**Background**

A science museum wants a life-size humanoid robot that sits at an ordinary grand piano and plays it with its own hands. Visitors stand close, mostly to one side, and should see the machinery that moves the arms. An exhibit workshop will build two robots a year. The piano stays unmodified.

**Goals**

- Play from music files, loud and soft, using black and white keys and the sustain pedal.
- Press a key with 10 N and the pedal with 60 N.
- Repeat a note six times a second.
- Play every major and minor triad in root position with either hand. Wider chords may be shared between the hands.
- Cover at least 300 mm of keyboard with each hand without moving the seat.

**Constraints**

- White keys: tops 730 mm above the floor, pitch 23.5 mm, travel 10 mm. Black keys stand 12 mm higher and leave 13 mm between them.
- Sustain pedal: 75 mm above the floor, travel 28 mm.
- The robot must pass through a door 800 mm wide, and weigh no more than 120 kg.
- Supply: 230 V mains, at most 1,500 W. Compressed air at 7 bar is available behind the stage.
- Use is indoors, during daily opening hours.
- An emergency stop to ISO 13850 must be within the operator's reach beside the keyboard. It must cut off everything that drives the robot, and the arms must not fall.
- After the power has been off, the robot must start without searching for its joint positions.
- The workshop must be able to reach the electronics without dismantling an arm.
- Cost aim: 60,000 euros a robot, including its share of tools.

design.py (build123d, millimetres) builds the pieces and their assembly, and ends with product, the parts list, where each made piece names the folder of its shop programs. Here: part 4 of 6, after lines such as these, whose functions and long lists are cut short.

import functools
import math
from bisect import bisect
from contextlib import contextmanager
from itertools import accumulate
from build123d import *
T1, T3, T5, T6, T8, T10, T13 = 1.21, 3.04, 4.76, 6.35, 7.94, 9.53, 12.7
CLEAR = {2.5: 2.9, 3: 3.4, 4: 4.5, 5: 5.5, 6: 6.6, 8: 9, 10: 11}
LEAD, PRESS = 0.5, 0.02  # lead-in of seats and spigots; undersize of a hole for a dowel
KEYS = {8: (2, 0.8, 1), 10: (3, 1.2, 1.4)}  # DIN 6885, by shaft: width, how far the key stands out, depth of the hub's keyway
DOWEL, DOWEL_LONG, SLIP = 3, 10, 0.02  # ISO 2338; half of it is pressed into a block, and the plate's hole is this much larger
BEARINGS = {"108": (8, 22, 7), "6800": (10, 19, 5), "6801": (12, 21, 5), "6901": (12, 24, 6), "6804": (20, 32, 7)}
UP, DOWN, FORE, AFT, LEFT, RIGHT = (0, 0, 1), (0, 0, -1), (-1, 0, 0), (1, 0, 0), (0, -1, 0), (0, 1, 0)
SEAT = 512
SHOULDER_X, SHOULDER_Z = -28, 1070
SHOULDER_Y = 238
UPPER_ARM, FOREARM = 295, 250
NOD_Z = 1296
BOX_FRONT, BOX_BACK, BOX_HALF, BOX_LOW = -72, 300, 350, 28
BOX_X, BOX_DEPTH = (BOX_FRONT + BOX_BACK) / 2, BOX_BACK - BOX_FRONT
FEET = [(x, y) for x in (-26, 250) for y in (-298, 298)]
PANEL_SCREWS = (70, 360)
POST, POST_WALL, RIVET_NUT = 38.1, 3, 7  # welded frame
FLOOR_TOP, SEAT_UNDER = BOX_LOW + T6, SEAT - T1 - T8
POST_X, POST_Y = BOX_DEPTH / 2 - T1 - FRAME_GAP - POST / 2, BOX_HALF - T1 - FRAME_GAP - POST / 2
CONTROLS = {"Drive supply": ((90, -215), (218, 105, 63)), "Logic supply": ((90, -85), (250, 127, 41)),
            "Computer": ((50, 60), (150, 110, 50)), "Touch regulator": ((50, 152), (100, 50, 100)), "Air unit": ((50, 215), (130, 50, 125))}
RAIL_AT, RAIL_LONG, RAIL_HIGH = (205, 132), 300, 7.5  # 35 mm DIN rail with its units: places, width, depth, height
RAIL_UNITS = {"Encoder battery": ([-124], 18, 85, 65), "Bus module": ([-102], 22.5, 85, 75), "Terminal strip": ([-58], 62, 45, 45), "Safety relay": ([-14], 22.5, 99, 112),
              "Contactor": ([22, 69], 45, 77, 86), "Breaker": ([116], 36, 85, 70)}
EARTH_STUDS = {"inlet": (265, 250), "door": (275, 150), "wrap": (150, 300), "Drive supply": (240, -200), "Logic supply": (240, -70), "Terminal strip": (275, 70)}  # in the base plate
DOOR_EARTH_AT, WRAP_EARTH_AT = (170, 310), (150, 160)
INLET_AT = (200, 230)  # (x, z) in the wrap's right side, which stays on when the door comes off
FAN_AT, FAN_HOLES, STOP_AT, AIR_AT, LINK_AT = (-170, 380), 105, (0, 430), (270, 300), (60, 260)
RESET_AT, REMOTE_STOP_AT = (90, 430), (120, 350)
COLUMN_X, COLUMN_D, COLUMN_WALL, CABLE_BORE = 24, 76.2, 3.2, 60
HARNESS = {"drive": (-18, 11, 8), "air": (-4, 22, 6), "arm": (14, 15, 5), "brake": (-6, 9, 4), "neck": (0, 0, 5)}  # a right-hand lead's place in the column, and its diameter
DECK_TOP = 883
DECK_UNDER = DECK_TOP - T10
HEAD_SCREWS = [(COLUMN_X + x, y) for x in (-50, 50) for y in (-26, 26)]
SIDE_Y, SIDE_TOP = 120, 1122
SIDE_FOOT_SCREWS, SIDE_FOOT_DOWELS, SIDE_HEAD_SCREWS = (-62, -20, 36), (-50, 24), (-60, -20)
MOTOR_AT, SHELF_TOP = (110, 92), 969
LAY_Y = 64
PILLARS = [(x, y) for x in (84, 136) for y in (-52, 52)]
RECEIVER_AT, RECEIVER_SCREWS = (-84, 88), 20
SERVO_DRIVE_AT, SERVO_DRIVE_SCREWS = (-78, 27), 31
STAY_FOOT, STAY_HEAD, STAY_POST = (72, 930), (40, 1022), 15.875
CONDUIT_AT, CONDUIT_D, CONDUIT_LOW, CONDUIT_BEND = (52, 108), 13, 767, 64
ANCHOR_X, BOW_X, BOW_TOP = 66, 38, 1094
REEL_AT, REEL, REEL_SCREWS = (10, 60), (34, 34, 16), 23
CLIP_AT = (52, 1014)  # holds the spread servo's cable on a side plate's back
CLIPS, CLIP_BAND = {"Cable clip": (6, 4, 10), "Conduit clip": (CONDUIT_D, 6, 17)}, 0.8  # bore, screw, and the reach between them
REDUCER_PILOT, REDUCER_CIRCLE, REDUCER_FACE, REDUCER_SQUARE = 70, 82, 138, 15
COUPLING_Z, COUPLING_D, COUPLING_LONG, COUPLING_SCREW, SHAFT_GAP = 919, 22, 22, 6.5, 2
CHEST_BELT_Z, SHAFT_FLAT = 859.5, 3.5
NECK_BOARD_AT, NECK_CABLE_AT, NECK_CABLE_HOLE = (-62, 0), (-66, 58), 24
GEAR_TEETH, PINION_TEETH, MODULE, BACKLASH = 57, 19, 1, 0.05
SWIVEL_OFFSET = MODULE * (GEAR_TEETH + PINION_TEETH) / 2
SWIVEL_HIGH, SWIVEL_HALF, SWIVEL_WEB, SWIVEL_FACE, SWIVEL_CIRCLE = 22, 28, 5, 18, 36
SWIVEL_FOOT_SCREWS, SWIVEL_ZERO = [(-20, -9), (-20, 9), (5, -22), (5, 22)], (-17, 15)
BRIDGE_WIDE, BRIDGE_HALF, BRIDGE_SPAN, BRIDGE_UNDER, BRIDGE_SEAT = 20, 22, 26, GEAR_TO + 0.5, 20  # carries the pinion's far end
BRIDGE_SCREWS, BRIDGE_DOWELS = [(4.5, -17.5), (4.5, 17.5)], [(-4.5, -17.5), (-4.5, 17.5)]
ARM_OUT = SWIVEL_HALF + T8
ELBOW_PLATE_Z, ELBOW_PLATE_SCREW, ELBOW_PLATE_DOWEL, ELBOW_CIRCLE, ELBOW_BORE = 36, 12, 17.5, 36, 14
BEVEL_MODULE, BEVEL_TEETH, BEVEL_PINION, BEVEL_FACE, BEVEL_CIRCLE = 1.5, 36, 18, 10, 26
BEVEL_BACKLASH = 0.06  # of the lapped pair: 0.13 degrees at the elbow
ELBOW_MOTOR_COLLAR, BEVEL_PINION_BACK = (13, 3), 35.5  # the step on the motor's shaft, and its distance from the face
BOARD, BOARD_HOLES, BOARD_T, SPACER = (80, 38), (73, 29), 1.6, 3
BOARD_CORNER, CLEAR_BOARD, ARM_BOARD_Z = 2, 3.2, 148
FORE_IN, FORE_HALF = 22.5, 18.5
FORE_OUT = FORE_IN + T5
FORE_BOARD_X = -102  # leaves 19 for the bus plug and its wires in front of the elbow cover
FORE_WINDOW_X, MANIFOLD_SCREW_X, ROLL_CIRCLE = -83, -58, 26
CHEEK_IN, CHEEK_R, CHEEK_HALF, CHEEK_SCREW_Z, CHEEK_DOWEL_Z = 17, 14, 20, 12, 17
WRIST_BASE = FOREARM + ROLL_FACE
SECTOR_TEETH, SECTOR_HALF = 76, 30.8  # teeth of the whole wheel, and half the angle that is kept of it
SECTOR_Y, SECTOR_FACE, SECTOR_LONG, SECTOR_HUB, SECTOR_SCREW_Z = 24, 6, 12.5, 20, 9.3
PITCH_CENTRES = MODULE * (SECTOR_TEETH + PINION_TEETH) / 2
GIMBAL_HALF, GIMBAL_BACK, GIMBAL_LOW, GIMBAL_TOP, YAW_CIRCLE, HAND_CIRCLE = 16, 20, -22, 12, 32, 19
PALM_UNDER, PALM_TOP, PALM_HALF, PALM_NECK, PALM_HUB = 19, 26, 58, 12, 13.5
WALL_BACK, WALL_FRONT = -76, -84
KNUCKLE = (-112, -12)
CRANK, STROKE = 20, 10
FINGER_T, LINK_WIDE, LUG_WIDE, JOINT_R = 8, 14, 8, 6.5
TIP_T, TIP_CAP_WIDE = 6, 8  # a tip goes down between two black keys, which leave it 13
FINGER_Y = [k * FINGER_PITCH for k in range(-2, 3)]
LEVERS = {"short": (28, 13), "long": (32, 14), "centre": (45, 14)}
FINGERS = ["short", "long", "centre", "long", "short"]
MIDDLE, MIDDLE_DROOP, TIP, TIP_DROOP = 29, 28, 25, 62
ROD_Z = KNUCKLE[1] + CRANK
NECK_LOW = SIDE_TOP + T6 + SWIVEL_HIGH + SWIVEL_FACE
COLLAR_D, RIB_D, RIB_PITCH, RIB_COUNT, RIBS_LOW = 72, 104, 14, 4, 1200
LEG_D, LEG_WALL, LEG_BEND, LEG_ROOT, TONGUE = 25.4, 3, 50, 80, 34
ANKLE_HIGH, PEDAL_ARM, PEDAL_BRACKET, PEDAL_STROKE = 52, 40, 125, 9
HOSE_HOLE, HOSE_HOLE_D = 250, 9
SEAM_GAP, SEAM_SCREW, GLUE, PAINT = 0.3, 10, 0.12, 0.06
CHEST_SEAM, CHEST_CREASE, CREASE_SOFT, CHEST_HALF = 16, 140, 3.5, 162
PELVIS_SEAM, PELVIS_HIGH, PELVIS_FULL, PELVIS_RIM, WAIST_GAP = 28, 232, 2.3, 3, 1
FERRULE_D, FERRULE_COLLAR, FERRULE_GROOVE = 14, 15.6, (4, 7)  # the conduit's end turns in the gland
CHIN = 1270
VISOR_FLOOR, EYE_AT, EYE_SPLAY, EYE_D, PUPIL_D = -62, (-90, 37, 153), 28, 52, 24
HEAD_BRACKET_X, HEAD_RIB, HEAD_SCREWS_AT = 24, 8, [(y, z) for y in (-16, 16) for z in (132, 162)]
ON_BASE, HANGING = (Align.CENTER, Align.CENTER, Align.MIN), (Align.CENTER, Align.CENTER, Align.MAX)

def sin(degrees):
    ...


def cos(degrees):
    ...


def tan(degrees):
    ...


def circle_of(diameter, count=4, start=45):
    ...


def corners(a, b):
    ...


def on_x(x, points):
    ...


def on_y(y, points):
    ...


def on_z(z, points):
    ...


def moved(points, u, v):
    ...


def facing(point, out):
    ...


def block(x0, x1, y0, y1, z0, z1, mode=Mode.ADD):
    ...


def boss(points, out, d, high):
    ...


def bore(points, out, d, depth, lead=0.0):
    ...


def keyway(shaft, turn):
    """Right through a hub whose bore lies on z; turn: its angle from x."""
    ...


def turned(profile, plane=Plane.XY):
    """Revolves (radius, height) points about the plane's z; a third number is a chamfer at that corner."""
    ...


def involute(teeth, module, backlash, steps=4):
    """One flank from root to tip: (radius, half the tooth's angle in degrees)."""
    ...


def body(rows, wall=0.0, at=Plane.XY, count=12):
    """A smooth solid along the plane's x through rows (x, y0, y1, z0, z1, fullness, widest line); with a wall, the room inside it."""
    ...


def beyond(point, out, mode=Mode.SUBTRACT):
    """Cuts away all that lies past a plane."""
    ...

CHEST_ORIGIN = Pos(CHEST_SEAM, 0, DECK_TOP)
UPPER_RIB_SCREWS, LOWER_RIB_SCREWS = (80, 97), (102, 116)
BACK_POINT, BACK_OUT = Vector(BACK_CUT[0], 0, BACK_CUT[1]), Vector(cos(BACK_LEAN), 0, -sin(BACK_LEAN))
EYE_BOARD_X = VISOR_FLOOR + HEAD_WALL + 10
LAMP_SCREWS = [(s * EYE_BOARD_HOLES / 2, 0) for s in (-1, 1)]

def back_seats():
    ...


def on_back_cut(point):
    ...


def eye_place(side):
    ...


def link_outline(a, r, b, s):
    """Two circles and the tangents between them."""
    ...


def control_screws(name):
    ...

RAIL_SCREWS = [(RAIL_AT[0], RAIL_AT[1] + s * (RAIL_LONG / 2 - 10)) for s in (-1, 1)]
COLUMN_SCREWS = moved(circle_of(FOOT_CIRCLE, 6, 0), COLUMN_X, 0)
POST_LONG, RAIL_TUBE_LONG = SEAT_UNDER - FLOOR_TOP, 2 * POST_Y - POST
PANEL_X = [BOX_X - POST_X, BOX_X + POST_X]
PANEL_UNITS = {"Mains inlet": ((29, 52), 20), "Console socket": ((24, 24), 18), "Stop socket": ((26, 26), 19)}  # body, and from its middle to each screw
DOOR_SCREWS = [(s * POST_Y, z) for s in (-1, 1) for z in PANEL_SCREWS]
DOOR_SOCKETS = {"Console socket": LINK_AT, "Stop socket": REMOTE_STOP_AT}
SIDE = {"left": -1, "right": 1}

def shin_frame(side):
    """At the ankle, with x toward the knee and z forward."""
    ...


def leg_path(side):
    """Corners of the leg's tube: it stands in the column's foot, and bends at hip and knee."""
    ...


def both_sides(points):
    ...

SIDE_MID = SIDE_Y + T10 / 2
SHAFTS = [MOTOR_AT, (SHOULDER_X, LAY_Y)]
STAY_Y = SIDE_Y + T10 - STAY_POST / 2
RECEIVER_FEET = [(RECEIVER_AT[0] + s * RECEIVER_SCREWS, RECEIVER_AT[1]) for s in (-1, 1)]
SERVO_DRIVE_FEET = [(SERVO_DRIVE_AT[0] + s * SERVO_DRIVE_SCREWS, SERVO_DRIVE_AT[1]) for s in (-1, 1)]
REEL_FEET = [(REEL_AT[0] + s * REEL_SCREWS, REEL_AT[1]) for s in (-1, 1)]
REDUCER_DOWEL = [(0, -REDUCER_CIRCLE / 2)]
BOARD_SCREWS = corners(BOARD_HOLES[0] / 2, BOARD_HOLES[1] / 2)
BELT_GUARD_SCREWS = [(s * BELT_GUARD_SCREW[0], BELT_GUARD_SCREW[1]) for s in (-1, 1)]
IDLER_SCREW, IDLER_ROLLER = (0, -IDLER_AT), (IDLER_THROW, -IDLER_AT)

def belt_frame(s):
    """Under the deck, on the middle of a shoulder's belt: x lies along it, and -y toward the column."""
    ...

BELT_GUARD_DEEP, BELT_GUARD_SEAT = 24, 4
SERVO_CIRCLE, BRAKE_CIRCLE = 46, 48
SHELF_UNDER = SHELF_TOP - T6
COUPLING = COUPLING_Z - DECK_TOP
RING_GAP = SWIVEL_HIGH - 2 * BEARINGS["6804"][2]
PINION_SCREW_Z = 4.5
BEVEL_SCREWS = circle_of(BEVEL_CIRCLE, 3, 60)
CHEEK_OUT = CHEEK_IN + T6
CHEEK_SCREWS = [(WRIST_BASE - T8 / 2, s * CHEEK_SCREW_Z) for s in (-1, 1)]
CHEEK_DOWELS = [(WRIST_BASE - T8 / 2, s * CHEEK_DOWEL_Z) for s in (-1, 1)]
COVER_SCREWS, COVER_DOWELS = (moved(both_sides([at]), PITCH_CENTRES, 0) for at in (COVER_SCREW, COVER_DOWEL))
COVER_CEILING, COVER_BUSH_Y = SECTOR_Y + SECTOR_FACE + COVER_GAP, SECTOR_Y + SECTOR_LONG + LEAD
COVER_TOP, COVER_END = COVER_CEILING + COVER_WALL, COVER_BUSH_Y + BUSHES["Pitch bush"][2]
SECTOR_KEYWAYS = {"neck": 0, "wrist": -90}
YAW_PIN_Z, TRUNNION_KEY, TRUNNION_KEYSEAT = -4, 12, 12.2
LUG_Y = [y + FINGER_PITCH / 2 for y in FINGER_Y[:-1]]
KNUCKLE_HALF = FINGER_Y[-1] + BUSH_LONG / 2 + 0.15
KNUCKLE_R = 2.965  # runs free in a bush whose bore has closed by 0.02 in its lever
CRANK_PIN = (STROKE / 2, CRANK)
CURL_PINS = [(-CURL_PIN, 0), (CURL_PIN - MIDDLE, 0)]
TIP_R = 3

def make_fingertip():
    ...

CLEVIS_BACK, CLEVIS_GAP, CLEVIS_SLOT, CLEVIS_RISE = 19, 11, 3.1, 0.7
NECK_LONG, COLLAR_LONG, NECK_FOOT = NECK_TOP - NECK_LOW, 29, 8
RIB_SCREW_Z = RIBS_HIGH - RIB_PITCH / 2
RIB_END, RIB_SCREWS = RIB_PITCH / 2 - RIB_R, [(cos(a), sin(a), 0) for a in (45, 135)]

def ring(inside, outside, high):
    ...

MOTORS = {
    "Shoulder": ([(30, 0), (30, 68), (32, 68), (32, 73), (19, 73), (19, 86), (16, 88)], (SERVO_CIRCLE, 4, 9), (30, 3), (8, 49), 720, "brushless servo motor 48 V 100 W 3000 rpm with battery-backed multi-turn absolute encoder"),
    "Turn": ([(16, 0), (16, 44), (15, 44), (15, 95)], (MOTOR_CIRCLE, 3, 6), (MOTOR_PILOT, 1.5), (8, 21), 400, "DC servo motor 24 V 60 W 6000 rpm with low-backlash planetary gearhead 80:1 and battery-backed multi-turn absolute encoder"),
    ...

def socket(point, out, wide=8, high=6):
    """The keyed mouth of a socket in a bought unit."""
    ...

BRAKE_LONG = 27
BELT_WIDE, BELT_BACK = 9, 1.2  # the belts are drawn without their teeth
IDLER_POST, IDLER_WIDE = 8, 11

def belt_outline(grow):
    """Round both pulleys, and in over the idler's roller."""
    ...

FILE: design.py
def make_belt():
    with BuildPart() as belt:
        with BuildSketch():
            add(belt_outline(BELT_BACK))
            add(belt_outline(0.01), mode=Mode.SUBTRACT)
        extrude(amount=BELT_WIDE / 2, both=True)
    return belt.part


def bevel(teeth, mate, phase):
    """Straight bevel teeth and their cone; the apex is the origin."""
    cone, reach = math.degrees(math.atan2(teeth, mate)), BEVEL_MODULE * math.hypot(teeth, mate) / 2
    pitch, small = BEVEL_MODULE * teeth / 2, 1 - BEVEL_FACE / reach
    on_back = lambda up, across: Vector(pitch + up * cos(cone), across, reach * cos(cone) - up * sin(cone))
    flank = [(r * cos(a) - pitch / cos(cone), r * sin(a)) for r, a in involute(teeth / cos(cone), BEVEL_MODULE, BEVEL_BACKLASH / 2, 5)]
    flank.insert(0, (flank[0][0] - 0.8, flank[0][1]))
    outline = [on_back(up, across) for up, across in flank] + [on_back(up, -across) for up, across in flank[::-1]]
    tooth = Solid.make_loft([Wire.make_polygon([p * k for p in outline]) for k in (1, small)], ruled=True)
    root, heel = on_back(-1.25 * BEVEL_MODULE, 0), on_back(-2.2 * BEVEL_MODULE, 0)
    turned([(0, root.Z * small + 0.9), (root.X * small - 0.9 / tan(cone), root.Z * small + 0.9), (root.X * small, root.Z * small), (root.X, root.Z), (heel.X, heel.Z), (0, heel.Z)])
    with PolarLocations(0, teeth, phase):
        add(tooth)
    return heel.Z


BEVEL_GEAR_SCREW, BEVEL_PINION_SCREW = 19.5, 32


def make_bevel_gear():
    with BuildPart() as gear:
        back = bevel(BEVEL_TEETH, BEVEL_PINION, -90)
        boss([(0, 0, back - 1)], UP, 34, FORE_IN - back + 1)
        Hole(ELBOW_BORE / 2)
        bore(on_z(FORE_IN, BEVEL_SCREWS), UP, 4, 7)
        bore([(17, 0, BEVEL_GEAR_SCREW)], AFT, 4, 17)
    return gear.part


def make_bevel_pinion():
    with BuildPart() as pinion:
        back = bevel(BEVEL_PINION, BEVEL_TEETH, 90 + 180 / BEVEL_PINION)
        boss([(0, 0, back - 0.2)], UP, 20, BEVEL_PINION_BACK - back + 0.2)
        Hole(5)
        keyway(10, -90)
        bore([(0, 10, BEVEL_PINION_SCREW)], RIGHT, 4, 10)
    return pinion.part


# Spring-return air cylinders: bore, outside, length, nose thread and length, rod, its reach, stroke
CYLINDERS = {"Finger": (10, 14, 32, 8, WALL_BACK - WALL_FRONT, 4, 19.5, STROKE),
             "Pedal": (25, 28, 80, 22, 10, 10, PEDAL_BRACKET - 26, PEDAL_STROKE)}
THRUST = {"Finger": (42, 50), "Pedal": (265, 310)}  # N at 6 and 7 bar, less the spring


def make_cylinder(kind):
    inside, outside, long, nose, nose_long, rod, _, stroke = CYLINDERS[kind]
    with BuildPart() as case:
        turned([(0, -long - 4), (2, -long - 4), (2, -long), (outside / 2, -long, 0.8), (outside / 2, 0, 0.8), (nose / 2, 0), (nose / 2, nose_long), (rod / 2 + 0.03, nose_long),
                (rod / 2 + 0.03, -8), (inside / 2, -8), (inside / 2, -12 - stroke), (0, -12 - stroke)])
    return case.part


def make_rod(kind):
    inside, _, _, _, _, rod, reach, stroke = CYLINDERS[kind]
    with BuildPart() as piston:
        turned([(0, -12 - stroke), (inside / 2 - 0.03, -12 - stroke), (inside / 2 - 0.03, -8 - stroke), (rod / 2, -8 - stroke), (rod / 2, reach, 0.4), (0, reach)])
        if kind != "Pedal":  # a screwdriver, through the clevis's fork, turns the rod in
            block(-0.4, 0.4, -rod, rod, reach - 1.2, reach, Mode.SUBTRACT)
    return piston.part


def make_pedal_clevis():
    """DIN 71752 G10x20; its pin lies on the origin."""
    with BuildPart() as clevis:
        block(-12, 26, -10, 10, -10, 10)
        boss([(26, 0, 0)], AFT, 18, 14)
        block(-12, 20, -5, 5, -10, 10, Mode.SUBTRACT)
        bore([(0, 10, 0)], RIGHT, 10, 20)
        bore([(40, 0, 0)], AFT, 10, 20)
    return clevis.part


PIN_GROOVE = 20.1


def make_clevis_pin():
    with BuildPart() as pin:
        turned([(0, -2), (7, -2, 0.5), (7, 0), (4.98, 0), (4.98, PIN_GROOVE), (4, PIN_GROOVE), (4, PIN_GROOVE + 1.05), (4.98, PIN_GROOVE + 1.05), (4.98, 24, 0.6), (0, 24)])
    return pin.part


def make_circlip():
    with BuildPart() as clip:
        add(ring(8, 16, 1))
        block(0, 9, -3.3, 3.3, 0, 1, Mode.SUBTRACT)
    return clip.part


def make_tip_cap():
    with BuildPart() as cap:
        with BuildSketch(Plane.XZ):
            add(link_outline((0, 0), TIP_R + 1.5, (-TIP, 0), TIP_R + 1.5))
        extrude(amount=TIP_CAP_WIDE / 2, both=True)
        fillet(cap.edges().group_by(Axis.Y)[0] + cap.edges().group_by(Axis.Y)[-1], 1.4)
        beyond((7 - TIP, 0, 0), AFT)
        add(make_fingertip(), mode=Mode.SUBTRACT)
    return cap.part


MANIFOLD = (-108, -63, 24, 15)


def make_manifold():
    front, back, half, high = MANIFOLD
    with BuildPart() as manifold:
        block(front, back, -half, half, -FORE_HALF - 5, -FORE_HALF)
        for k in range(-2, 3):
            block(front, back, 9.5 * k - 4.3, 9.5 * k + 4.3, -FORE_HALF - high, -FORE_HALF - 5)
        block(back, MANIFOLD_SCREW_X + 4, -FORE_OUT - 1, FORE_OUT + 1, -FORE_HALF - 3, -FORE_HALF)
        bore([(MANIFOLD_SCREW_X, s * (FORE_IN + T5 / 2), -FORE_HALF) for s in (-1, 1)], UP, CLEAR[2.5], 3)
    return manifold.part


RECEIVER_HIGH = 145


def make_receiver():
    with BuildPart() as tank:
        turned([(0, 14), (31, 14), (31, 20), (29, 20), (29, 22), (31, 22), (31, 27, 1), (27.5, 27), (27.5, RECEIVER_HIGH - 4, 8), (6, RECEIVER_HIGH - 4), (6, RECEIVER_HIGH), (0, RECEIVER_HIGH)])
        boss([(s * RECEIVER_SCREWS, 0, 0) for s in (-1, 1)], UP, 12, 14)
        bore([(s * RECEIVER_SCREWS, 0, 0) for s in (-1, 1)], DOWN, 5, 13)
    return tank.part


def flanged_case(size, screws):
    """A boxed unit with two mounting lugs."""
    with BuildPart() as case:
        Box(*size, align=ON_BASE)
        fillet(case.edges().filter_by(Axis.Z), 2)
        with Locations(*on_z(0, screws)):
            Box(14, 14, 2, align=ON_BASE)
        bore(on_z(2, screws), UP, CLEAR[4], 2)
    return case.part


SERVO_DRIVE = (50, 44, 105)


def make_servo_drive():
    with BuildPart() as case:
        add(flanged_case(SERVO_DRIVE, [(s * SERVO_DRIVE_SCREWS, 0) for s in (-1, 1)]))
        for x, y in both_sides([(16, 16), (2, 8), (-16, 5)]):
            socket((x, y, SERVO_DRIVE[2]), UP, 11, 9)
    return case.part


def make_control(name):
    (x, y), size = CONTROLS[name]
    return flanged_case(size, moved(control_screws(name), -x, -y))


def make_din_rail():
    """EN 60715 top-hat rail, 35 x 7.5."""
    with BuildPart() as rail:
        with BuildSketch(Plane.XZ):
            half = [(13.5, 0), (13.5, 6.5), (17.5, 6.5), (17.5, RAIL_HIGH), (12.5, RAIL_HIGH), (12.5, 1)]
            Polygon(*half, *((-x, z) for x, z in half[::-1]), align=None)
        extrude(amount=RAIL_LONG / 2, both=True)
        bore(on_z(1, moved(RAIL_SCREWS, -RAIL_AT[0], -RAIL_AT[1])), UP, CLEAR[4], 1)
    return rail.part

def make_rail_unit(name):
    _, wide, deep, high = RAIL_UNITS[name]
    with BuildPart() as unit:
        block(-deep / 2, deep / 2, -wide / 2, wide / 2, 4, 0.6 * high)
        block(-22.5, 22.5, -wide / 2, wide / 2, 0.6 * high, high)
        block(-17.5, 17.5, -wide, wide, 6.5, RAIL_HIGH, Mode.SUBTRACT)
        block(-17, 17, -wide, wide, 0, RAIL_HIGH, Mode.SUBTRACT)
    return unit.part


def make_earth_lug():
    with BuildPart() as lug:
        Cylinder(4, 0.8, align=ON_BASE)
        block(-2, 2, -8, 0, 0, 0.8)
        block(-2, 2, -14, -8, 0, 4)
        Hole(2.15)
    return lug.part


# Rubber grommets: the hole that they fill, their depth in it, and their own holes. The rear lip is left off
GROMMETS = {"Harness grommet": (CABLE_BORE, 7.5, sorted({(x, s * y, d) for x, y, d in HARNESS.values() for s in (-1, 1)})),
            "Neck grommet": (NECK_CABLE_HOLE, 6, [(0, 0, 21)]), "Hose grommet": (HOSE_HOLE_D, LEG_WALL, [(0, 0, 6.5)])}


def make_grommet(name):
    hole, deep, ways = GROMMETS[name]
    with BuildPart() as grommet:
        turned([(0, -deep), (hole / 2 + 0.1, -deep, LEAD), (hole / 2 + 0.1, 0), (hole / 2 + 2, 0), (hole / 2 + 2, 1.5, LEAD), (0, 1.5)])
        for x, y, d in ways:
            bore([(x, y, 1.5)], UP, d, deep + 1.5)
    return grommet.part


def make_conduit_fitting():
    """Crimped on the conduit's end."""
    (low, top), r = FERRULE_GROOVE, FERRULE_D / 2
    with BuildPart() as fitting:
        turned([(CONDUIT_D / 2, -4), (r, -4), (r, low), (FERRULE_COLLAR / 2, low), (FERRULE_COLLAR / 2, top), (5.3, top, LEAD), (5.3, top - 1), (CONDUIT_D / 2, top - 1)])
    return fitting.part


def make_reel():
    return flanged_case(REEL, moved(REEL_FEET, -REEL_AT[0], -REEL_AT[1]))


RING_BORE, RING_WALL = 16, 4


def make_reel_eye():
    """On the reel's cord; the conduit slides through it."""
    with BuildPart() as eye:
        turned([(RING_BORE / 2, -5, 1.5), (RING_BORE / 2 + RING_WALL, -5, 1), (RING_BORE / 2 + RING_WALL, 5, 1), (RING_BORE / 2, 5, 1.5)])
    return eye.part


def make_clip(name):
    """Its screw stands on the origin, and the cable runs along y."""
    d, screw, reach = CLIPS[name]
    r, half = d / 2 + CLIP_BAND, screw + 0.5
    with BuildPart() as clip:
        block(-half, reach, -half, half, 0, 2 * CLIP_BAND)
        boss([(reach, -half, r)], RIGHT, 2 * r, 2 * half)
        bore([(reach, half, r)], RIGHT, d, 2 * half)
        bore([(0, 0, 0)], DOWN, CLEAR[screw], 2 * CLIP_BAND)
    return clip.part


FOOT_HIGH = 17


def make_levelling_foot():
    with BuildPart() as foot:
        turned([(0, 0), (45, 0, 1), (45, 8, 3), (20, FOOT_HIGH - 2), (10, FOOT_HIGH), (10, BOX_LOW), (6, BOX_LOW), (6, BOX_LOW + 22, 1), (0, BOX_LOW + 22)])
    return foot.part


def make_fan():
    with BuildPart() as fan:
        with BuildSketch():
            RectangleRounded(120, 120, 6)
            Circle(57, mode=Mode.SUBTRACT)
            Circle(21)
            with PolarLocations(39, 7):
                Rectangle(44, 9, rotation=20)
        extrude(amount=-25)
        bore(on_z(0, corners(FAN_HOLES / 2, FAN_HOLES / 2)), UP, 4, 12)
    return fan.part


def make_panel_unit(name):
    """Its flange lies behind the panel; z points out."""
    (wide, high), apart = PANEL_UNITS[name]
    with BuildPart() as unit:
        block(-apart - 5, apart + 5, -high / 2 - 2, high / 2 + 2, -7, 0)
        block(-wide / 2, wide / 2, -high / 2, high / 2, -high, 3)
        block(-wide / 2 + 3, wide / 2 - 3, -high / 2 + 3, 8 - high / 2 + 10, -12, 3, Mode.SUBTRACT)
        bore([(s * apart, 0, 0) for s in (-1, 1)], UP, 3, 7)
    return unit.part


def make_stop_button():
    with BuildPart() as button:
        turned([(0, -45), (10, -45), (10, -12), (11, -12), (11, 0), (15, 0), (15, 8), (9, 10), (9, 18), (20, 18), (20, 28, 4), (0, 31)])
    return button.part


def make_reset_button():
    with BuildPart() as button:
        turned([(0, -45), (10, -45), (10, -12), (11, -12), (11, 0), (15, 0), (15, 10, 2), (11, 10), (11, 9), (0, 9)])
    return button.part


def make_air_coupling():
    with BuildPart() as coupling:
        turned([(3, -22), (7, -22), (7, -12), (11, -12), (11, 0), (14, 0), (14, 5), (11, 5), (11, 24, 1), (3, 24)])
    return coupling.part


# ---------------------------------------------------------------- build-up: copies, bodies, joints and order
# Threads in the metal of chest, neck, arms and feet are set with medium-strength thread locker
PLACES, BODIES, JOINS = {}, {"base": []}, []
GROUPS, OPEN_STEPS = [], [[]]
JOINTS, DRIVES, COUPLES, LOOPS, TOOLS = [], [], [], [], []


class Link:
    """A body, and the frame in which pieces are placed on it."""

    def __init__(self, body, frame=Location()):
        self.body, self.frame = body, frame

    def at(self, place):
        return Link(self.body, self.frame * place)

    def __call__(self, x, y, z):
        return self.body, Vector(self.point((x, y, z)))

    def on(self, body):
        return Link(body, self.frame)

    def point(self, point):
        return [round(v, 3) for v in (self.frame * Pos(point)).position]

    def way(self, way):
        return [round(v, 6) for v in (self.frame * Pos(Vector(way).normalized())).position - self.frame.position]

    def copy(self, piece, place=Location()):
        PLACES.setdefault(piece, []).append(self.frame * place)
        BODIES.setdefault(self.body, []).append(name := f"{piece}-{len(PLACES[piece])}")
        return name

    def step(self, names, way=None, travel=60, **words):
        OPEN_STEPS[-1].append({"put": names, **({"from": self.way(way), "travel": travel} if way is not None else {}), **words})
        return names

    def put(self, piece, way=None, place=Location(), travel=60):
        return self.step([self.copy(piece, place)], way, travel)[0]

    def screws(self, piece, points, out):
        return self.step([self.copy(piece, facing(p, out)) for p in points], out, float(piece.rpartition("x")[2]) + 2)

    def dowels(self, host, points, out):
        """Presses them half way in."""
        pins = [self.copy(f"Dowel {DOWEL}x{DOWEL_LONG}", facing(Vector(p) - Vector(out) * DOWEL_LONG / 2, out)) for p in points]
        join("press", host, *self.step(pins, out, 15))

    def seated(self, piece, seats, coats=1):
        for point, normal in seats:
            self.screws(piece, [point + normal * PAINT * coats], normal)

    def bearing(self, kind, housing, point, out, turning):
        """Presses a ball bearing into its seat, and gives the inner ring."""
        place = facing(Vector(point) - Vector(out) * BEARINGS[kind][2], out)
        outer, inner = self.step([self.copy(f"Outer ring {kind}", place), self.on(turning).copy(f"Inner ring {kind}", place)], out, 30)
        JOINS.append([outer, housing, "press"])
        return inner

    def unit(self, fixed, moving, body, place, way, travel=60):
        """Both parts of a bought motor or cylinder."""
        return self.step([self.copy(fixed, place), self.on(body).copy(moving, place)], way, travel)

    def joint(self, name, moves, at, axis, limits=None, kind="hinge"):
        JOINTS.append({"name": name, "type": kind, "on": self.body, "moves": moves, "at": self.point(at), "axis": self.way(axis), **({"range": limits} if limits else {})})

    @contextmanager
    def group(self, name, way, travel=120, **words):
        """What is put inside is built on the bench first."""
        OPEN_STEPS.append([])
        yield
        GROUPS.append({"group": name, "steps": OPEN_STEPS.pop()})
        self.step([f"@{name}"], way, travel, **words)


def join(how, first, *others):
    JOINS.extend([first, other, how] for other in others)


def drive(joint, by, rated, peak, speed, brake=False):
    DRIVES.append({"joint": joint, "by": by, "rated": rated, "peak": peak, "speed": speed, **({"brake": True} if brake else {})})


def aimed(origin, x, z):
    return Plane(origin, x_dir=x, z_dir=z).location


def gearmotor(link, kind, body, place, screw, seat, travel=60):
    """A motor behind its plate, with four screws from the shaft's side; seat: how far they bear from its face."""
    pair = link.at(place).unit(f"{kind} motor", f"{kind} motor shaft", body, Location(), DOWN, travel)
    link.at(place).screws(screw, on_z(seat, circle_of(MOTORS[kind][1][0])), UP)
    return pair


def circuit_board(link, piece):
    """A board on four spacers; the frame lies on the plate that carries it."""
    link.step([link.copy("Spacer", Pos(x, y, 0)) for x, y in BOARD_SCREWS], UP, 20)
    link.put(piece, UP, Pos(0, 0, SPACER), 20)
    link.screws("Button screw M3x8", on_z(SPACER + BOARD_T, BOARD_SCREWS), UP)


def bearing_pair(link, housing, face, out, turning):
    """Two 6804 with their spacer; gives the inner rings."""
    face, out = Vector(face), Vector(out)
    first = link.bearing("6804", housing, face - out * SWIVEL_HIGH, -out, turning)
    link.on(turning).put("Bearing spacer", out, facing(face - out * (SWIVEL_HIGH + RING_GAP) / 2, out), 30)
    return [first, link.bearing("6804", housing, face, out, turning)]


def swivel(link, name, spindle_body, motor, motor_screw):
    """Block, bearings, gear spindle and lock nut, with the gearmotor."""
    over = link.at(Pos(SWIVEL_OFFSET, 0, 0))
    turning, rotor = link.on(spindle_body), over.on(f"{name} pinion")
    housing = link.put("Swivel block")
    rings = bearing_pair(link, housing, (0, 0, 0), UP, spindle_body)
    over.dowels(housing, on_z(0, BRIDGE_DOWELS), UP)
    pair = gearmotor(over, motor, rotor.body, Pos(0, 0, -SWIVEL_WEB), motor_screw, SWIVEL_WEB)
    spindle = turning.put("Gear spindle", UP)
    join("press", spindle, *rings)
    turning.put("Lock nut", DOWN, facing((0, 0, -SWIVEL_HIGH), DOWN), 100)
    pinion = rotor.put("Pinion", UP, travel=30)
    rotor.screws("Set screw M4x4", [(8, 0, PINION_SCREW_Z)], AFT)
    with over.group(f"{name} bridge", UP, 40):
        bridge = over.put("Pinion bridge")
        join("press", bridge, over.put("Pinion bush", DOWN, Pos(0, 0, BRIDGE_UNDER), 30))
    over.screws("Cap screw M3x25", on_z(BRIDGE_SEAT, BRIDGE_SCREWS), UP)
    over.joint(rotor.body, rotor.body, (0, 0, 0), UP)
    return housing, pair, [pinion, spindle]


def fork_base(link, way):
    with link.group(f"{link.body} fork base", way, 60):
        base = link.put("Fork base")
        for s in (-1, 1):
            link.dowels(base, on_y(s * CHEEK_IN, CHEEK_DOWELS), (0, s, 0))


def fork(link, name, gimbal, gimbal_body, keyed):
    """Closes the cheeks on a gimbal's trunnions, and adds the gearmotor with its pinion and sector. A wrist's get a cover; the head guards the neck's."""
    rotor = link.on(f"{name} pinion").at(aimed((PITCH_CENTRES, SECTOR_Y, 0), AFT, RIGHT))
    for piece, place, out in (("Motor cheek", Location(), RIGHT), ("Idle cheek", Rot(180, 0, 0), LEFT)):
        with link.group(f"{name} {piece.lower()}", out, 40):
            plate = link.put(piece, place=place)
            join("press", gimbal, link.bearing("6800", plate, Vector(out) * CHEEK_IN, -Vector(out), gimbal_body))
            if keyed == "wrist" and out == RIGHT:
                link.dowels(plate, on_y(CHEEK_OUT, COVER_DOWELS), RIGHT)
        link.screws("Button screw M4x12", on_y(out[1] * CHEEK_OUT, CHEEK_SCREWS), out)
    pair = gearmotor(link, "Pitch", rotor.body, aimed((PITCH_CENTRES, CHEEK_IN, 0), UP, RIGHT), "Flat screw M3x10", T6, 80)
    hub = link.on(gimbal_body).at(aimed((0, SECTOR_Y, 0), AFT, RIGHT))
    hub.at(Rot(0, 0, SECTOR_KEYWAYS[keyed])).put("Key", AFT, Pos(5 + KEYS[10][1], 0, SECTOR_LONG / 2) * Rot(0, 0, -90), 15)
    sector = hub.put("Pitch sector", UP, travel=25)
    hub.screws("Set screw M4x5", [(0, SECTOR_HUB / 2, SECTOR_SCREW_Z)], RIGHT)
    pinion = rotor.put("Pitch pinion", UP, travel=25)
    rotor.screws("Set screw M4x4", [(0, 8, SECTOR_SCREW_Z)], RIGHT)
    if keyed == "wrist":
        with link.group(f"{name} gear cover", RIGHT, 40):
            cover = link.put("Gear cover")
            join("press", cover, link.put("Pitch bush", RIGHT, facing((PITCH_CENTRES, COVER_BUSH_Y, 0), RIGHT), 20))
        link.screws("Button screw M3x14", on_y(COVER_TOP, COVER_SCREWS), RIGHT)
    link.joint(rotor.body, rotor.body, (PITCH_CENTRES, 0, 0), RIGHT)
    COUPLES.append({"follows": rotor.body, "drive": name, "ratio": -SECTOR_TEETH / PINION_TEETH, "between": [pinion, sector]})
    return pair


BASE = Link("base")
DOOR = BASE.at(aimed((BOX_BACK, 0, 0), RIGHT, AFT))
CHEST_FRAME = BASE.at(Pos(0, 0, DECK_TOP))


def floor_screws(piece, points, seat):
    BASE.step([BASE.copy(piece, Pos(x, y, FLOOR_TOP + seat)) for x, y in points], path=[[0, 0, 160], [400, 0, 0]])


WRAP_SIDE = BASE.at(aimed((0, BOX_HALF, 0), FORE, RIGHT))
INLET = WRAP_SIDE.at(Pos(-INLET_AT[0], INLET_AT[1], 0))


def panel_unit(seat, name):
    seat.put(name, DOWN, Pos(0, 0, -T1))
    seat.screws("Button screw M3x8", [(s * PANEL_UNITS[name][1], 0, 0) for s in (-1, 1)], UP)


def earth_stud(panel, at):
    """A screw through a panel's masked spot, with washer, lug and nut behind it."""
    panel.screws("Button screw M4x6", [(*at, 0)], UP)
    for name, behind in (("Toothed washer", 0), ("Earth lug", 0.6), ("Nut M4", 1.4)):
        panel.put(name, DOWN, aimed((*at, -T1 - behind), FORE, DOWN), 20)


def build_pedestal():
    floor = BASE.put("Base plate", place=Pos(0, 0, BOX_LOW))
    posts = BASE.step([BASE.copy("Post", Pos(BOX_X + u * POST_X, v * POST_Y, FLOOR_TOP) * Rot(0, 0, 90 * k)) for k, (u, v) in enumerate(((1, 1), (-1, 1), (-1, -1), (1, -1)))], UP)
    rails = BASE.step([BASE.copy("Seat rail", aimed((x, -RAIL_TUBE_LONG / 2, SEAT_UNDER - POST / 2), DOWN, RIGHT)) for x in PANEL_X], UP)
    seat = BASE.put("Seat plate", UP, Pos(0, 0, SEAT_UNDER))
    join("weld", floor, *posts)  # MAG fillets
    join("weld", rails[0], posts[1], posts[2], seat)
    join("weld", rails[1], posts[0], posts[3], seat)
    BASE.step([BASE.copy("Levelling foot", Pos(x, y, 0)) for x, y in FEET], DOWN)
    floor_screws("Thin nut M12", FEET, 0)
    for post, place in zip(posts, PLACES["Post"]):
        for out in (AFT, RIGHT):
            if abs((way := Link("base", place).way(out))[1]) > 0.5 or way[0] > 0.5:
                seats = [Vector(out) * POST / 2 + Vector(0, 0, z - FLOOR_TOP) for z in PANEL_SCREWS]
                join("press", post, *BASE.at(place).step([BASE.at(place).copy("Rivet nut", facing(p, -Vector(out))) for p in seats], out, 20))
    with BASE.group("wrap", UP, 520):
        BASE.put("Wrap", place=Pos(0, 0, BOX_LOW))
        earth_stud(WRAP_SIDE, (-WRAP_EARTH_AT[0], WRAP_EARTH_AT[1]))
    for s in (-1, 1):
        BASE.screws("Button screw M5x10", [(x, s * BOX_HALF, z) for x in PANEL_X for z in PANEL_SCREWS], (0, s, 0))
    panel_unit(INLET, "Mains inlet")
    BASE.put("Lid", UP, Pos(0, 0, SEAT))
    with BASE.group("column", UP):
        foot = BASE.put("Column foot", place=Pos(COLUMN_X, 0, SEAT))
        for side in SIDE:
            with BASE.group(f"{side} leg frame", UP):
                shin = BASE.at(shin_frame(side))
                tube = BASE.put(f"Leg tube {side}", place=Pos(leg_path(side)[0]))
                if side == "right":
                    join("weld", tube, shin.put("Pedal bracket", FORE, Pos(PEDAL_BRACKET, 0, 0), 130))
                join("weld", tube, shin.put("Ankle tongue", FORE))
            join("weld", foot, tube)
        column = BASE.put("Column", UP, Pos(COLUMN_X, 0, SEAT + T13))
        waist = BASE.put("Waist plate", UP, Pos(COLUMN_X, 0, SEAT + PELVIS_HIGH - T3), 160)
        join("weld", column, foot, waist, BASE.put("Column head", UP, Pos(COLUMN_X, 0, DECK_UNDER - T10)))
    BASE.step([BASE.copy("Cap screw M10x20", facing((x, y, SEAT_UNDER), DOWN)) for x, y in COLUMN_SCREWS], path=[[0, 0, -80], [420, 0, 0]])
    join("press", seat, *BASE.step([BASE.copy("Harness grommet", aimed((COLUMN_X, 0, SEAT_UNDER), AFT, DOWN))], path=[[0, 0, -80], [420, 0, 0]]))
    for name, (at, _) in CONTROLS.items():
        BASE.put(name, AFT, Pos(*at, FLOOR_TOP), 400)
        floor_screws("Button screw M4x8", control_screws(name), 2)
    with BASE.group("switch rail", AFT, 200):
        rail = BASE.put("DIN rail", place=Pos(*RAIL_AT, FLOOR_TOP))
        for name, (places, *_) in RAIL_UNITS.items():
            join("snap", rail, *(BASE.put(name, UP, Pos(RAIL_AT[0], RAIL_AT[1] + along, FLOOR_TOP)) for along in places))
    floor_screws("Button screw M4x6", RAIL_SCREWS, 1)
    for piece, seat in (("Toothed washer", 0), ("Earth lug", 0.6), ("Button screw M4x8", 1.4)):
        floor_screws(piece, EARTH_STUDS.values(), seat)


def close_pedestal():
    with BASE.group("door", AFT):
        BASE.put("Door", place=Pos(BOX_BACK, 0, 0))
        DOOR.put("Fan", DOWN, Pos(*FAN_AT, -T1))
        DOOR.screws("Button screw M4x10", on_z(0, moved(corners(FAN_HOLES / 2, FAN_HOLES / 2), *FAN_AT)), UP)
        for name, at in DOOR_SOCKETS.items():
            panel_unit(DOOR.at(Pos(*at, 0)), name)
        earth_stud(DOOR, DOOR_EARTH_AT)
        for name, at in (("Stop button", STOP_AT), ("Reset button", RESET_AT), ("Air coupling", AIR_AT)):
            DOOR.put(name, UP, Pos(*at, 0))
            DOOR.put("Panel nut", DOWN, Pos(*at, -T1 - 5))
    DOOR.screws("Button screw M5x10", on_z(0, DOOR_SCREWS), UP)


def reducer_frame(side):
    return Pos(SHOULDER_X, 0, SHOULDER_Z) * Rot(0, 0, 90 - 90 * SIDE[side])


def build_chest():
    with BASE.group("chest frame", UP):
        deck = CHEST_FRAME.put("Deck")
        join("press", deck, CHEST_FRAME.put("Harness grommet", UP, Pos(COLUMN_X, 0, 0)))
        CHEST_FRAME.put("Stay post", UP, Pos(ANCHOR_X, 0, 0))
        CHEST_FRAME.screws("Flat screw M5x20", [(ANCHOR_X, 0, -T10)], DOWN)
        for s in SIDE.values():
            anchor = BASE.at(aimed((ANCHOR_X, s * STAY_POST / 2, STAY_FOOT[1]), FORE, (0, s, 0)))
            anchor.put("Conduit clip", UP, travel=20)
            anchor.screws("Button screw M6x8", [(0, 0, 2 * CLIP_BAND)], UP)
            join("press", deck, CHEST_FRAME.put("Conduit guide", UP, Pos(CONDUIT_AT[0], s * CONDUIT_AT[1], 0), 80))
        for side, s in SIDE.items():
            wheels, name = [], f"{side} shoulder"
            for body, (x, y) in zip((f"{name} motor", f"{name} lay shaft"), SHAFTS):
                shaft = CHEST_FRAME.on(body).at(Pos(x, s * y, 0) * Rot(0, 0, 90 * s * (x > 0) + 180 * (x < 0)))
                inner = shaft.on("base").bearing("108", deck, (0, 0, 0), UP, body)
                join("press", inner, shaft.put("Drive shaft", UP))
                wheels.append(shaft.put("Chest pulley", DOWN, Pos(0, 0, CHEST_BELT_Z - DECK_TOP), 25))
                shaft.step([shaft.copy("Set screw M4x6", facing((SHAFT_FLAT + 6, 0, CHEST_BELT_Z - DECK_TOP), AFT))], AFT, 12)
                shaft.put("Coupling", UP, Pos(0, 0, COUPLING), 25)
                shaft.screws("Set screw M4x6", [(SHAFT_FLAT + 6, 0, COUPLING - COUPLING_SCREW)], AFT)
                CHEST_FRAME.joint(body, body, (x, s * y, 0), UP)
            under = CHEST_FRAME.at(belt_frame(s))
            belt = under.step([under.copy("Chest belt", Pos(0, 0, CHEST_BELT_Z - DECK_UNDER))], in_place="wound")[0]
            under.unit("Idler post", "Idler roller", f"{name} idler", Pos(IDLER_ROLLER) * Rot(0, 0, 90), LEFT, 18)
            under.screws("Cap screw M5x16", [(*IDLER_SCREW, T10)], UP)
            under.joint(f"{name} idler", f"{name} idler", (*IDLER_ROLLER, -IDLER_POST), UP)
            under.put("Belt guard", DOWN)
            under.screws("Cap screw M4x12", on_z(-BELT_GUARD_SEAT, BELT_GUARD_SCREWS), DOWN)
            with BASE.group(f"{name} reducer", UP):
                mount = BASE.at(reducer_frame(side))
                plate = CHEST_FRAME.put("Side plate", place=Pos(0, s * SIDE_MID, 0))
                CHEST_FRAME.dowels(plate, [(x, s * SIDE_MID, 0) for x in SIDE_FOOT_DOWELS], DOWN)
                mount.dowels(plate, on_y(SIDE_Y, REDUCER_DOWEL), LEFT)
                _, flange, worm = mount.step([mount.copy("Reducer"), mount.on(f"{side} yoke").copy("Reducer flange"),
                                              BASE.on(f"{name} lay shaft").copy("Reducer input", Pos(SHOULDER_X, s * LAY_Y, SHOULDER_Z) * Rot(0, 0, 180))], LEFT)
                mount.screws("Cap screw M5x20", on_y(SIDE_Y + T10, circle_of(REDUCER_CIRCLE, 6, 0)), RIGHT)
                clip = BASE.at(aimed((CLIP_AT[0], s * SIDE_MID, CLIP_AT[1]), UP, AFT))
                clip.put("Cable clip", UP, travel=20)
                clip.screws("Button screw M4x8", [(0, 0, 2 * CLIP_BAND)], UP)
            CHEST_FRAME.screws("Cap screw M5x20", [(x, s * SIDE_MID, -T10) for x in SIDE_FOOT_SCREWS], DOWN)
            BASE.on(f"{name} lay shaft").screws("Set screw M4x6", [(SHOULDER_X - SHAFT_FLAT - 6, s * LAY_Y, COUPLING_Z + COUPLING_SCREW)], FORE)
            COUPLES.append({"follows": f"{name} lay shaft", "drive": f"{name} pitch", "ratio": -100, "between": [worm, flange], "unit": True})
            COUPLES.append({"follows": f"{name} motor", "drive": f"{name} lay shaft", "between": wheels, "belt": belt})
        CHEST_FRAME.step([CHEST_FRAME.copy("Pillar", Pos(x, y, 0)) for x, y in PILLARS], UP)
        CHEST_FRAME.screws("Cap screw M5x20", on_z(-T10, PILLARS), DOWN)
        with BASE.group("motor shelf", UP):
            BASE.put("Motor shelf", place=Pos(0, 0, SHELF_UNDER))
            for side, s in SIDE.items():
                body, face = f"{side} shoulder motor", BASE.at(aimed((MOTOR_AT[0], s * MOTOR_AT[1], SHELF_TOP), (0, s, 0), DOWN))
                pair = gearmotor(face, "Shoulder", body, Location(), "Flat screw M4x12", T6, 80)
                face.unit("Brake", "Brake hub", body, Pos(0, 0, T6) * Rot(0, 0, 90), UP)
                face.screws("Cap screw M4x32", on_z(T6 + BRAKE_LONG, circle_of(BRAKE_CIRCLE, 2, 0)), UP)
                drive(f"{side} shoulder pitch", pair, 24, 36, 90, True)  # 0.32 N m x 100 x 0.75; the drive allows 1.5 times that
        BASE.screws("Cap screw M5x16", on_z(SHELF_TOP, PILLARS), UP)
        for side, s in SIDE.items():
            BASE.on(f"{side} shoulder motor").screws("Set screw M4x6", [(MOTOR_AT[0], s * (MOTOR_AT[1] + SHAFT_FLAT + 6), COUPLING_Z + COUPLING_SCREW)], (0, s, 0))
            CHEST_FRAME.put("Stay post", (0, s, 0), Pos(STAY_FOOT[0], s * STAY_Y, 0))
            CHEST_FRAME.screws("Cap screw M5x20", [(STAY_FOOT[0], s * STAY_Y, -T10)], DOWN)
            CHEST_FRAME.put("Stay", (0, s, 0), Pos(0, s * (SIDE_Y + T10 + T5 / 2), 0))
            BASE.screws("Button screw M6x12", on_y(s * (SIDE_Y + T10 + T5), [STAY_FOOT, STAY_HEAD]), (0, s, 0))
            CHEST_FRAME.put("Servo drive", FORE, Pos(SERVO_DRIVE_AT[0], s * SERVO_DRIVE_AT[1], 0), 100)
            CHEST_FRAME.screws("Button screw M4x8", [(x, s * y, 2) for x, y in SERVO_DRIVE_FEET], UP)
            CHEST_FRAME.put("Receiver", FORE, Pos(RECEIVER_AT[0], s * RECEIVER_AT[1], 0), 100)
            CHEST_FRAME.screws("Cap screw M5x20", [(x, s * y, -T10) for x, y in RECEIVER_FEET], DOWN)
            BASE.put(f"Lower rib {side}", DOWN, CHEST_ORIGIN)
            CHEST_FRAME.screws("Cap screw M4x12", [(CHEST_SEAM, s * y, -T10 - 5) for y in LOWER_RIB_SCREWS], DOWN)
    CHEST_FRAME.screws("Cap screw M8x20", on_z(0, HEAD_SCREWS), UP)


ANCHOR_AT = (ANCHOR_X - CLIPS["Conduit clip"][2], (STAY_POST + CONDUIT_D) / 2 + CLIP_BAND)
BOW_Y = (ANCHOR_AT[1] + CONDUIT_AT[1]) / 2
TOP_PLATE = BASE.at(Pos(0, 0, SIDE_TOP + T6))
NECK, SKULL = Link("neck"), Link("head", Pos(0, 0, CHIN))
NOD = Link("head", Pos(0, 0, NOD_Z) * Rot(0, -90, 0))
NECK_BOARD = TOP_PLATE.at(Pos(*NECK_BOARD_AT, 0) * Rot(0, 0, 90))
LAMP_BOARD = SKULL.at(aimed((EYE_BOARD_X + BOARD_T, 0, EYE_AT[2]), LEFT, FORE))


def build_neck():
    with BASE.group("top plate", UP):
        plate = BASE.put("Top plate", place=Pos(0, 0, SIDE_TOP))
        join("press", plate, *(TOP_PLATE.put("Neck grommet", UP, Pos(*at, 0)) for at in both_sides([NECK_CABLE_AT])))
        with BASE.group("neck swivel", UP):
            _, pair, gears = swivel(TOP_PLATE.at(Pos(0, 0, SWIVEL_HIGH)), "neck turn", "neck", "Roll", "Cap screw M3x10")
        BASE.screws("Cap screw M4x12", on_z(SIDE_TOP, SWIVEL_FOOT_SCREWS), DOWN)
        circuit_board(NECK_BOARD, "Driver board")
        BASE.step([BASE.copy("Reel", aimed((*at, SIDE_TOP), AFT, DOWN)) for at in both_sides([REEL_AT])], DOWN, 30)
        BASE.screws("Button screw M4x8", on_z(SIDE_TOP - 2, both_sides(REEL_FEET)), DOWN)
    BASE.screws("Cap screw M5x16", on_z(SIDE_TOP + T6, both_sides([(x, SIDE_MID) for x in SIDE_HEAD_SCREWS])), UP)
    BASE.step([BASE.copy("Reel eye", facing((BOW_X, s * BOW_Y, BOW_TOP), RIGHT)) for s in SIDE.values()], AFT, 30)
    BASE.joint("neck turn", "neck", (0, 0, NECK_LOW), UP, [-45, 45])
    COUPLES.append({"follows": "neck turn pinion", "drive": "neck turn", "ratio": -GEAR_TEETH / PINION_TEETH, "between": gears})
    drive("neck turn", pair, 7, 10.5, 60)  # 0.038 N m x 300 x 0.65 at 1.1 A; peak at 1.6 A
    for side, s in SIDE.items():
        BASE.put(f"Upper rib {side}", UP, CHEST_ORIGIN)
        TOP_PLATE.screws("Cap screw M4x10", [(CHEST_SEAM, s * y, 5) for y in UPPER_RIB_SCREWS], UP)
    NECK.put("Neck post", UP, Pos(0, 0, NECK_LOW))
    NECK.step([NECK.copy("Cap screw M5x16", Pos(x, y, NECK_LOW + NECK_FOOT)) for x, y in circle_of(SWIVEL_CIRCLE, start=0)], UP, NECK_LONG + 20)
    NECK.put("Neck ribs", UP, Pos(0, 0, RIBS_LOW), 100)
    for way in RIB_SCREWS:
        NECK.screws("Set screw M5x12", [Vector(way) * (COLLAR_D / 2 - 0.05 + 12) + Vector(0, 0, RIBS_LOW + RIB_SCREW_Z)], way)
    gimbal = NECK.put("Gimbal", UP, Pos(0, 0, NOD_Z))
    NECK.screws("Cap screw M3x30", on_z(NOD_Z + GIMBAL_TOP - 9, circle_of(YAW_CIRCLE)), UP)
    return gimbal


def build_head(gimbal):
    with NOD.group("head mount", AFT):
        fork_base(NOD, None)
        SKULL.put("Head bracket", UP)
        NOD.screws("Cap screw M4x12", on_x(WRIST_BASE - T8, circle_of(ROLL_CIRCLE, start=0)[:3]), FORE)
    pair = fork(NOD, "neck nod", gimbal, "neck", "neck")
    NECK.joint("neck nod", "head", (0, 0, NOD_Z), LEFT, [-15, 15])
    drive("neck nod", pair, 5.5, 9.5, 45)  # the wrist's drive, which the controller holds to 0.7 A and 1.2 A here
    with SKULL.group("head", UP, 200):
        left = SKULL.put("Head left")
        bonded = [SKULL.put(piece, RIGHT, travel=120) for piece in ("Head rib", "Crown lug", "Nape lug")]
        right = SKULL.put("Head right", RIGHT, travel=120)
        with SKULL.group("eyes", FORE):
            visor = SKULL.put("Visor")
            for s in (-1, 1):
                eye = SKULL.at(eye_place(s)).put("Eye", UP)
                join("glue", eye, visor, SKULL.at(eye_place(s)).put("Pupil", UP))
            LAMP_BOARD.put("Lamp board", DOWN)
            LAMP_BOARD.screws("Tapping screw 2.9x9.5", on_z(0, LAMP_SCREWS), DOWN)
        bonded += [visor, SKULL.put("Mouth", FORE)]
        join("glue", left, right, *bonded, SKULL.put("Ear left", LEFT))
        join("glue", right, *bonded, SKULL.put("Ear right", RIGHT))
    SKULL.screws("Cap screw M4x12", on_x(HEAD_BRACKET_X + HEAD_RIB, HEAD_SCREWS_AT), AFT)
    SKULL.put("Head cover", BACK_OUT)
    for seat in back_seats():
        SKULL.screws(f"Tapping screw 3.5x{19 if (seat - on_back_cut(seat)).length < 14 else 25}", [seat], BACK_OUT)


class Arm:
    """The frames and bodies of one arm. Both arms are alike from the fork down."""

    def __init__(self, side):
        self.side, self.s = side, SIDE[side]
        shoulder = Pos(SHOULDER_X, self.s * SHOULDER_Y, SHOULDER_Z)
        elbow = shoulder * Pos(0, 0, -UPPER_ARM)
        wrist = elbow * Pos(-FOREARM, 0, 0)
        self.outward = Rot(90 - 90 * self.s, 0, 0)
        self.yoke, self.fork = Link(f"{side} yoke", shoulder * self.outward), Link(f"{side} shoulder", shoulder)
        self.upper, self.fore = Link(f"{side} upper arm", elbow), Link(f"{side} forearm", elbow)
        self.wrist, self.gimbal, self.hand = (Link(f"{side} {name}", wrist) for name in ("wrist", "gimbal", "hand"))
        self.upper_board = self.upper.at(aimed((0, -ARM_OUT, ARM_BOARD_Z), DOWN, LEFT))
        self.fore_board = self.fore.at(aimed((FORE_BOARD_X, -FORE_OUT, 0), FORE, LEFT))
        self.valve_board = self.fore.at(aimed((FORE_BOARD_X, FORE_OUT, 0), AFT, RIGHT))


def build_finger(arm, number, y):
    name, reach = f"{arm.side} finger {number}", FINGERS[number - 1]
    finger = arm.hand.on(name).at(Pos(KNUCKLE[0], y, KNUCKLE[1]))
    rod, pin = finger.on(f"{name} rod"), (CRANK_PIN[0], 0, CRANK_PIN[1])
    pair = arm.hand.unit("Finger cylinder", "Finger rod", rod.body, facing((WALL_BACK, y, ROD_Z), FORE), AFT, 100)
    rod.put("Thin nut M4", FORE, facing((CRANK_PIN[0] + CLEVIS_BACK, 0, CRANK), AFT), 20)
    rod.put("Clevis", FORE, Pos(pin), 40)
    middle = finger.at(Pos(-LEVERS[reach][0], 0, LEVERS[reach][1]) * Rot(0, -MIDDLE_DROOP, 0))
    tip = middle.at(Pos(-MIDDLE, 0, 0) * Rot(0, MIDDLE_DROOP - TIP_DROOP, 0))
    with finger.group(name, DOWN, 60):
        crank = finger.put(f"{reach.title()} lever")
        join("press", crank, finger.put("Finger bush", RIGHT, Rot(90, 0, 0), 20))
        fork_ = middle.put("Middle link", FORE, travel=30)
        end = tip.put("Fingertip", FORE, travel=30)
        middle.screws("Button screw M3x14", [(x, -LINK_WIDE / 2, 0) for x in (0, -MIDDLE)], LEFT)
        join("press", fork_, *middle.step([middle.copy("Curl pin", facing(p, LEFT)) for p in on_y(LINK_WIDE / 2, CURL_PINS)], RIGHT, 20))
        join("glue", end, cap := tip.put("Tip cap", FORE, travel=20))
        join("press", crank, finger.put("Dowel 3x14", RIGHT, facing(Vector(pin) - Vector(0, LINK_WIDE / 2, 0), RIGHT), 20))
    swing = 2 * math.degrees(math.atan2(STROKE / 2, CRANK))
    arm.hand.joint(name, name, (KNUCKLE[0], y, KNUCKLE[1]), LEFT, [0, round(swing, 1)])
    arm.hand.joint(rod.body, rod.body, (WALL_BACK, y, ROD_Z), FORE, [0, STROKE], "slide")
    LOOPS.append({"between": [rod.body, name], "type": "slot", "at": finger.point(pin), "axis": RIGHT, "along": UP})
    drive(rod.body, pair, *THRUST["Finger"], 120)  # 12 to 17 N on a white key's bed, 11 to 15 on a black one's
    if number == 3:
        TOOLS.append({"on": cap, "at": tip.point((-TIP, 0, 0)), "payload_kg": 1})

def build_hand(arm):
    hand = arm.hand
    with hand.group(hand.body, UP):
        hand.put("Hand frame")
        for number, y in enumerate(FINGER_Y[::arm.s], 1):
            build_finger(arm, number, y)
        axle = hand.at(facing((KNUCKLE[0], 0, KNUCKLE[1]), RIGHT))
        axle.put("Knuckle shaft", UP, travel=130)
        hand.screws("Set screw M3x4", [(KNUCKLE[0], y, KNUCKLE[1] - KNUCKLE_R - 4) for y in LUG_Y[::3]], DOWN)
        for s in (-1, 1):
            axle.put("Washer M3", (0, 0, s), facing((0, 0, s * KNUCKLE_HALF), (0, 0, s)), 20)
            axle.screws("Button screw M3x6", [(0, 0, s * (KNUCKLE_HALF + 0.8))], (0, 0, s))
    hand.screws("Button screw M4x12", on_z(PALM_TOP, circle_of(HAND_CIRCLE)), UP)


def build_wrist(arm):
    side, wrist, gimbal, hand = arm.side, arm.wrist, arm.gimbal, arm.hand
    fork_base(wrist, FORE)
    wrist.screws("Cap screw M4x14", on_x(WRIST_BASE - T8, circle_of(ROLL_CIRCLE, start=0)), FORE)
    with gimbal.group(gimbal.body, FORE):
        block_ = gimbal.put("Gimbal")
        upper = gimbal.bearing("6801", block_, (0, 0, GIMBAL_TOP), UP, hand.body)
        shaft = hand.put("Yaw shaft", UP)  # a sleeve through the open underside backs the inner ring
        lower = gimbal.bearing("6801", block_, (0, 0, GIMBAL_LOW + 3), DOWN, hand.body)  # a flat punch drives both its rings at once
        join("press", shaft, upper, lower)
        yaw = gearmotor(gimbal, "Yaw", hand.body, Pos(0, 0, GIMBAL_LOW), "Cap screw M3x30", GIMBAL_TOP - GIMBAL_LOW - 9)
        join("press", hand.put("Yaw pin", FORE, facing((-6, 0, YAW_PIN_Z), AFT), 30), shaft, yaw[1])
    pitch = fork(wrist, f"{side} wrist pitch", block_, gimbal.body, "wrist")
    wrist.joint(f"{side} wrist pitch", gimbal.body, (0, 0, 0), RIGHT, [-25, 25])
    gimbal.joint(f"{side} wrist yaw", hand.body, (0, 0, 0), (0, 0, arm.s), [-45, 45])
    # 0.055 N m x 224 x 0.77 at 1.2 A; peak at 1.9 A. Less the hand's weight, a triad on the key bed asks 7.2 N m at 6 bar, and five fingers, kept to 54 N, 8.6
    drive(f"{side} wrist pitch", pitch, 9.4, 14.5, 110)
    drive(f"{side} wrist yaw", yaw, 2.7, 3.9, 180)  # 0.038 N m x 100 x 0.7 at 1.1 A; peak at 1.6 A
    build_hand(arm)
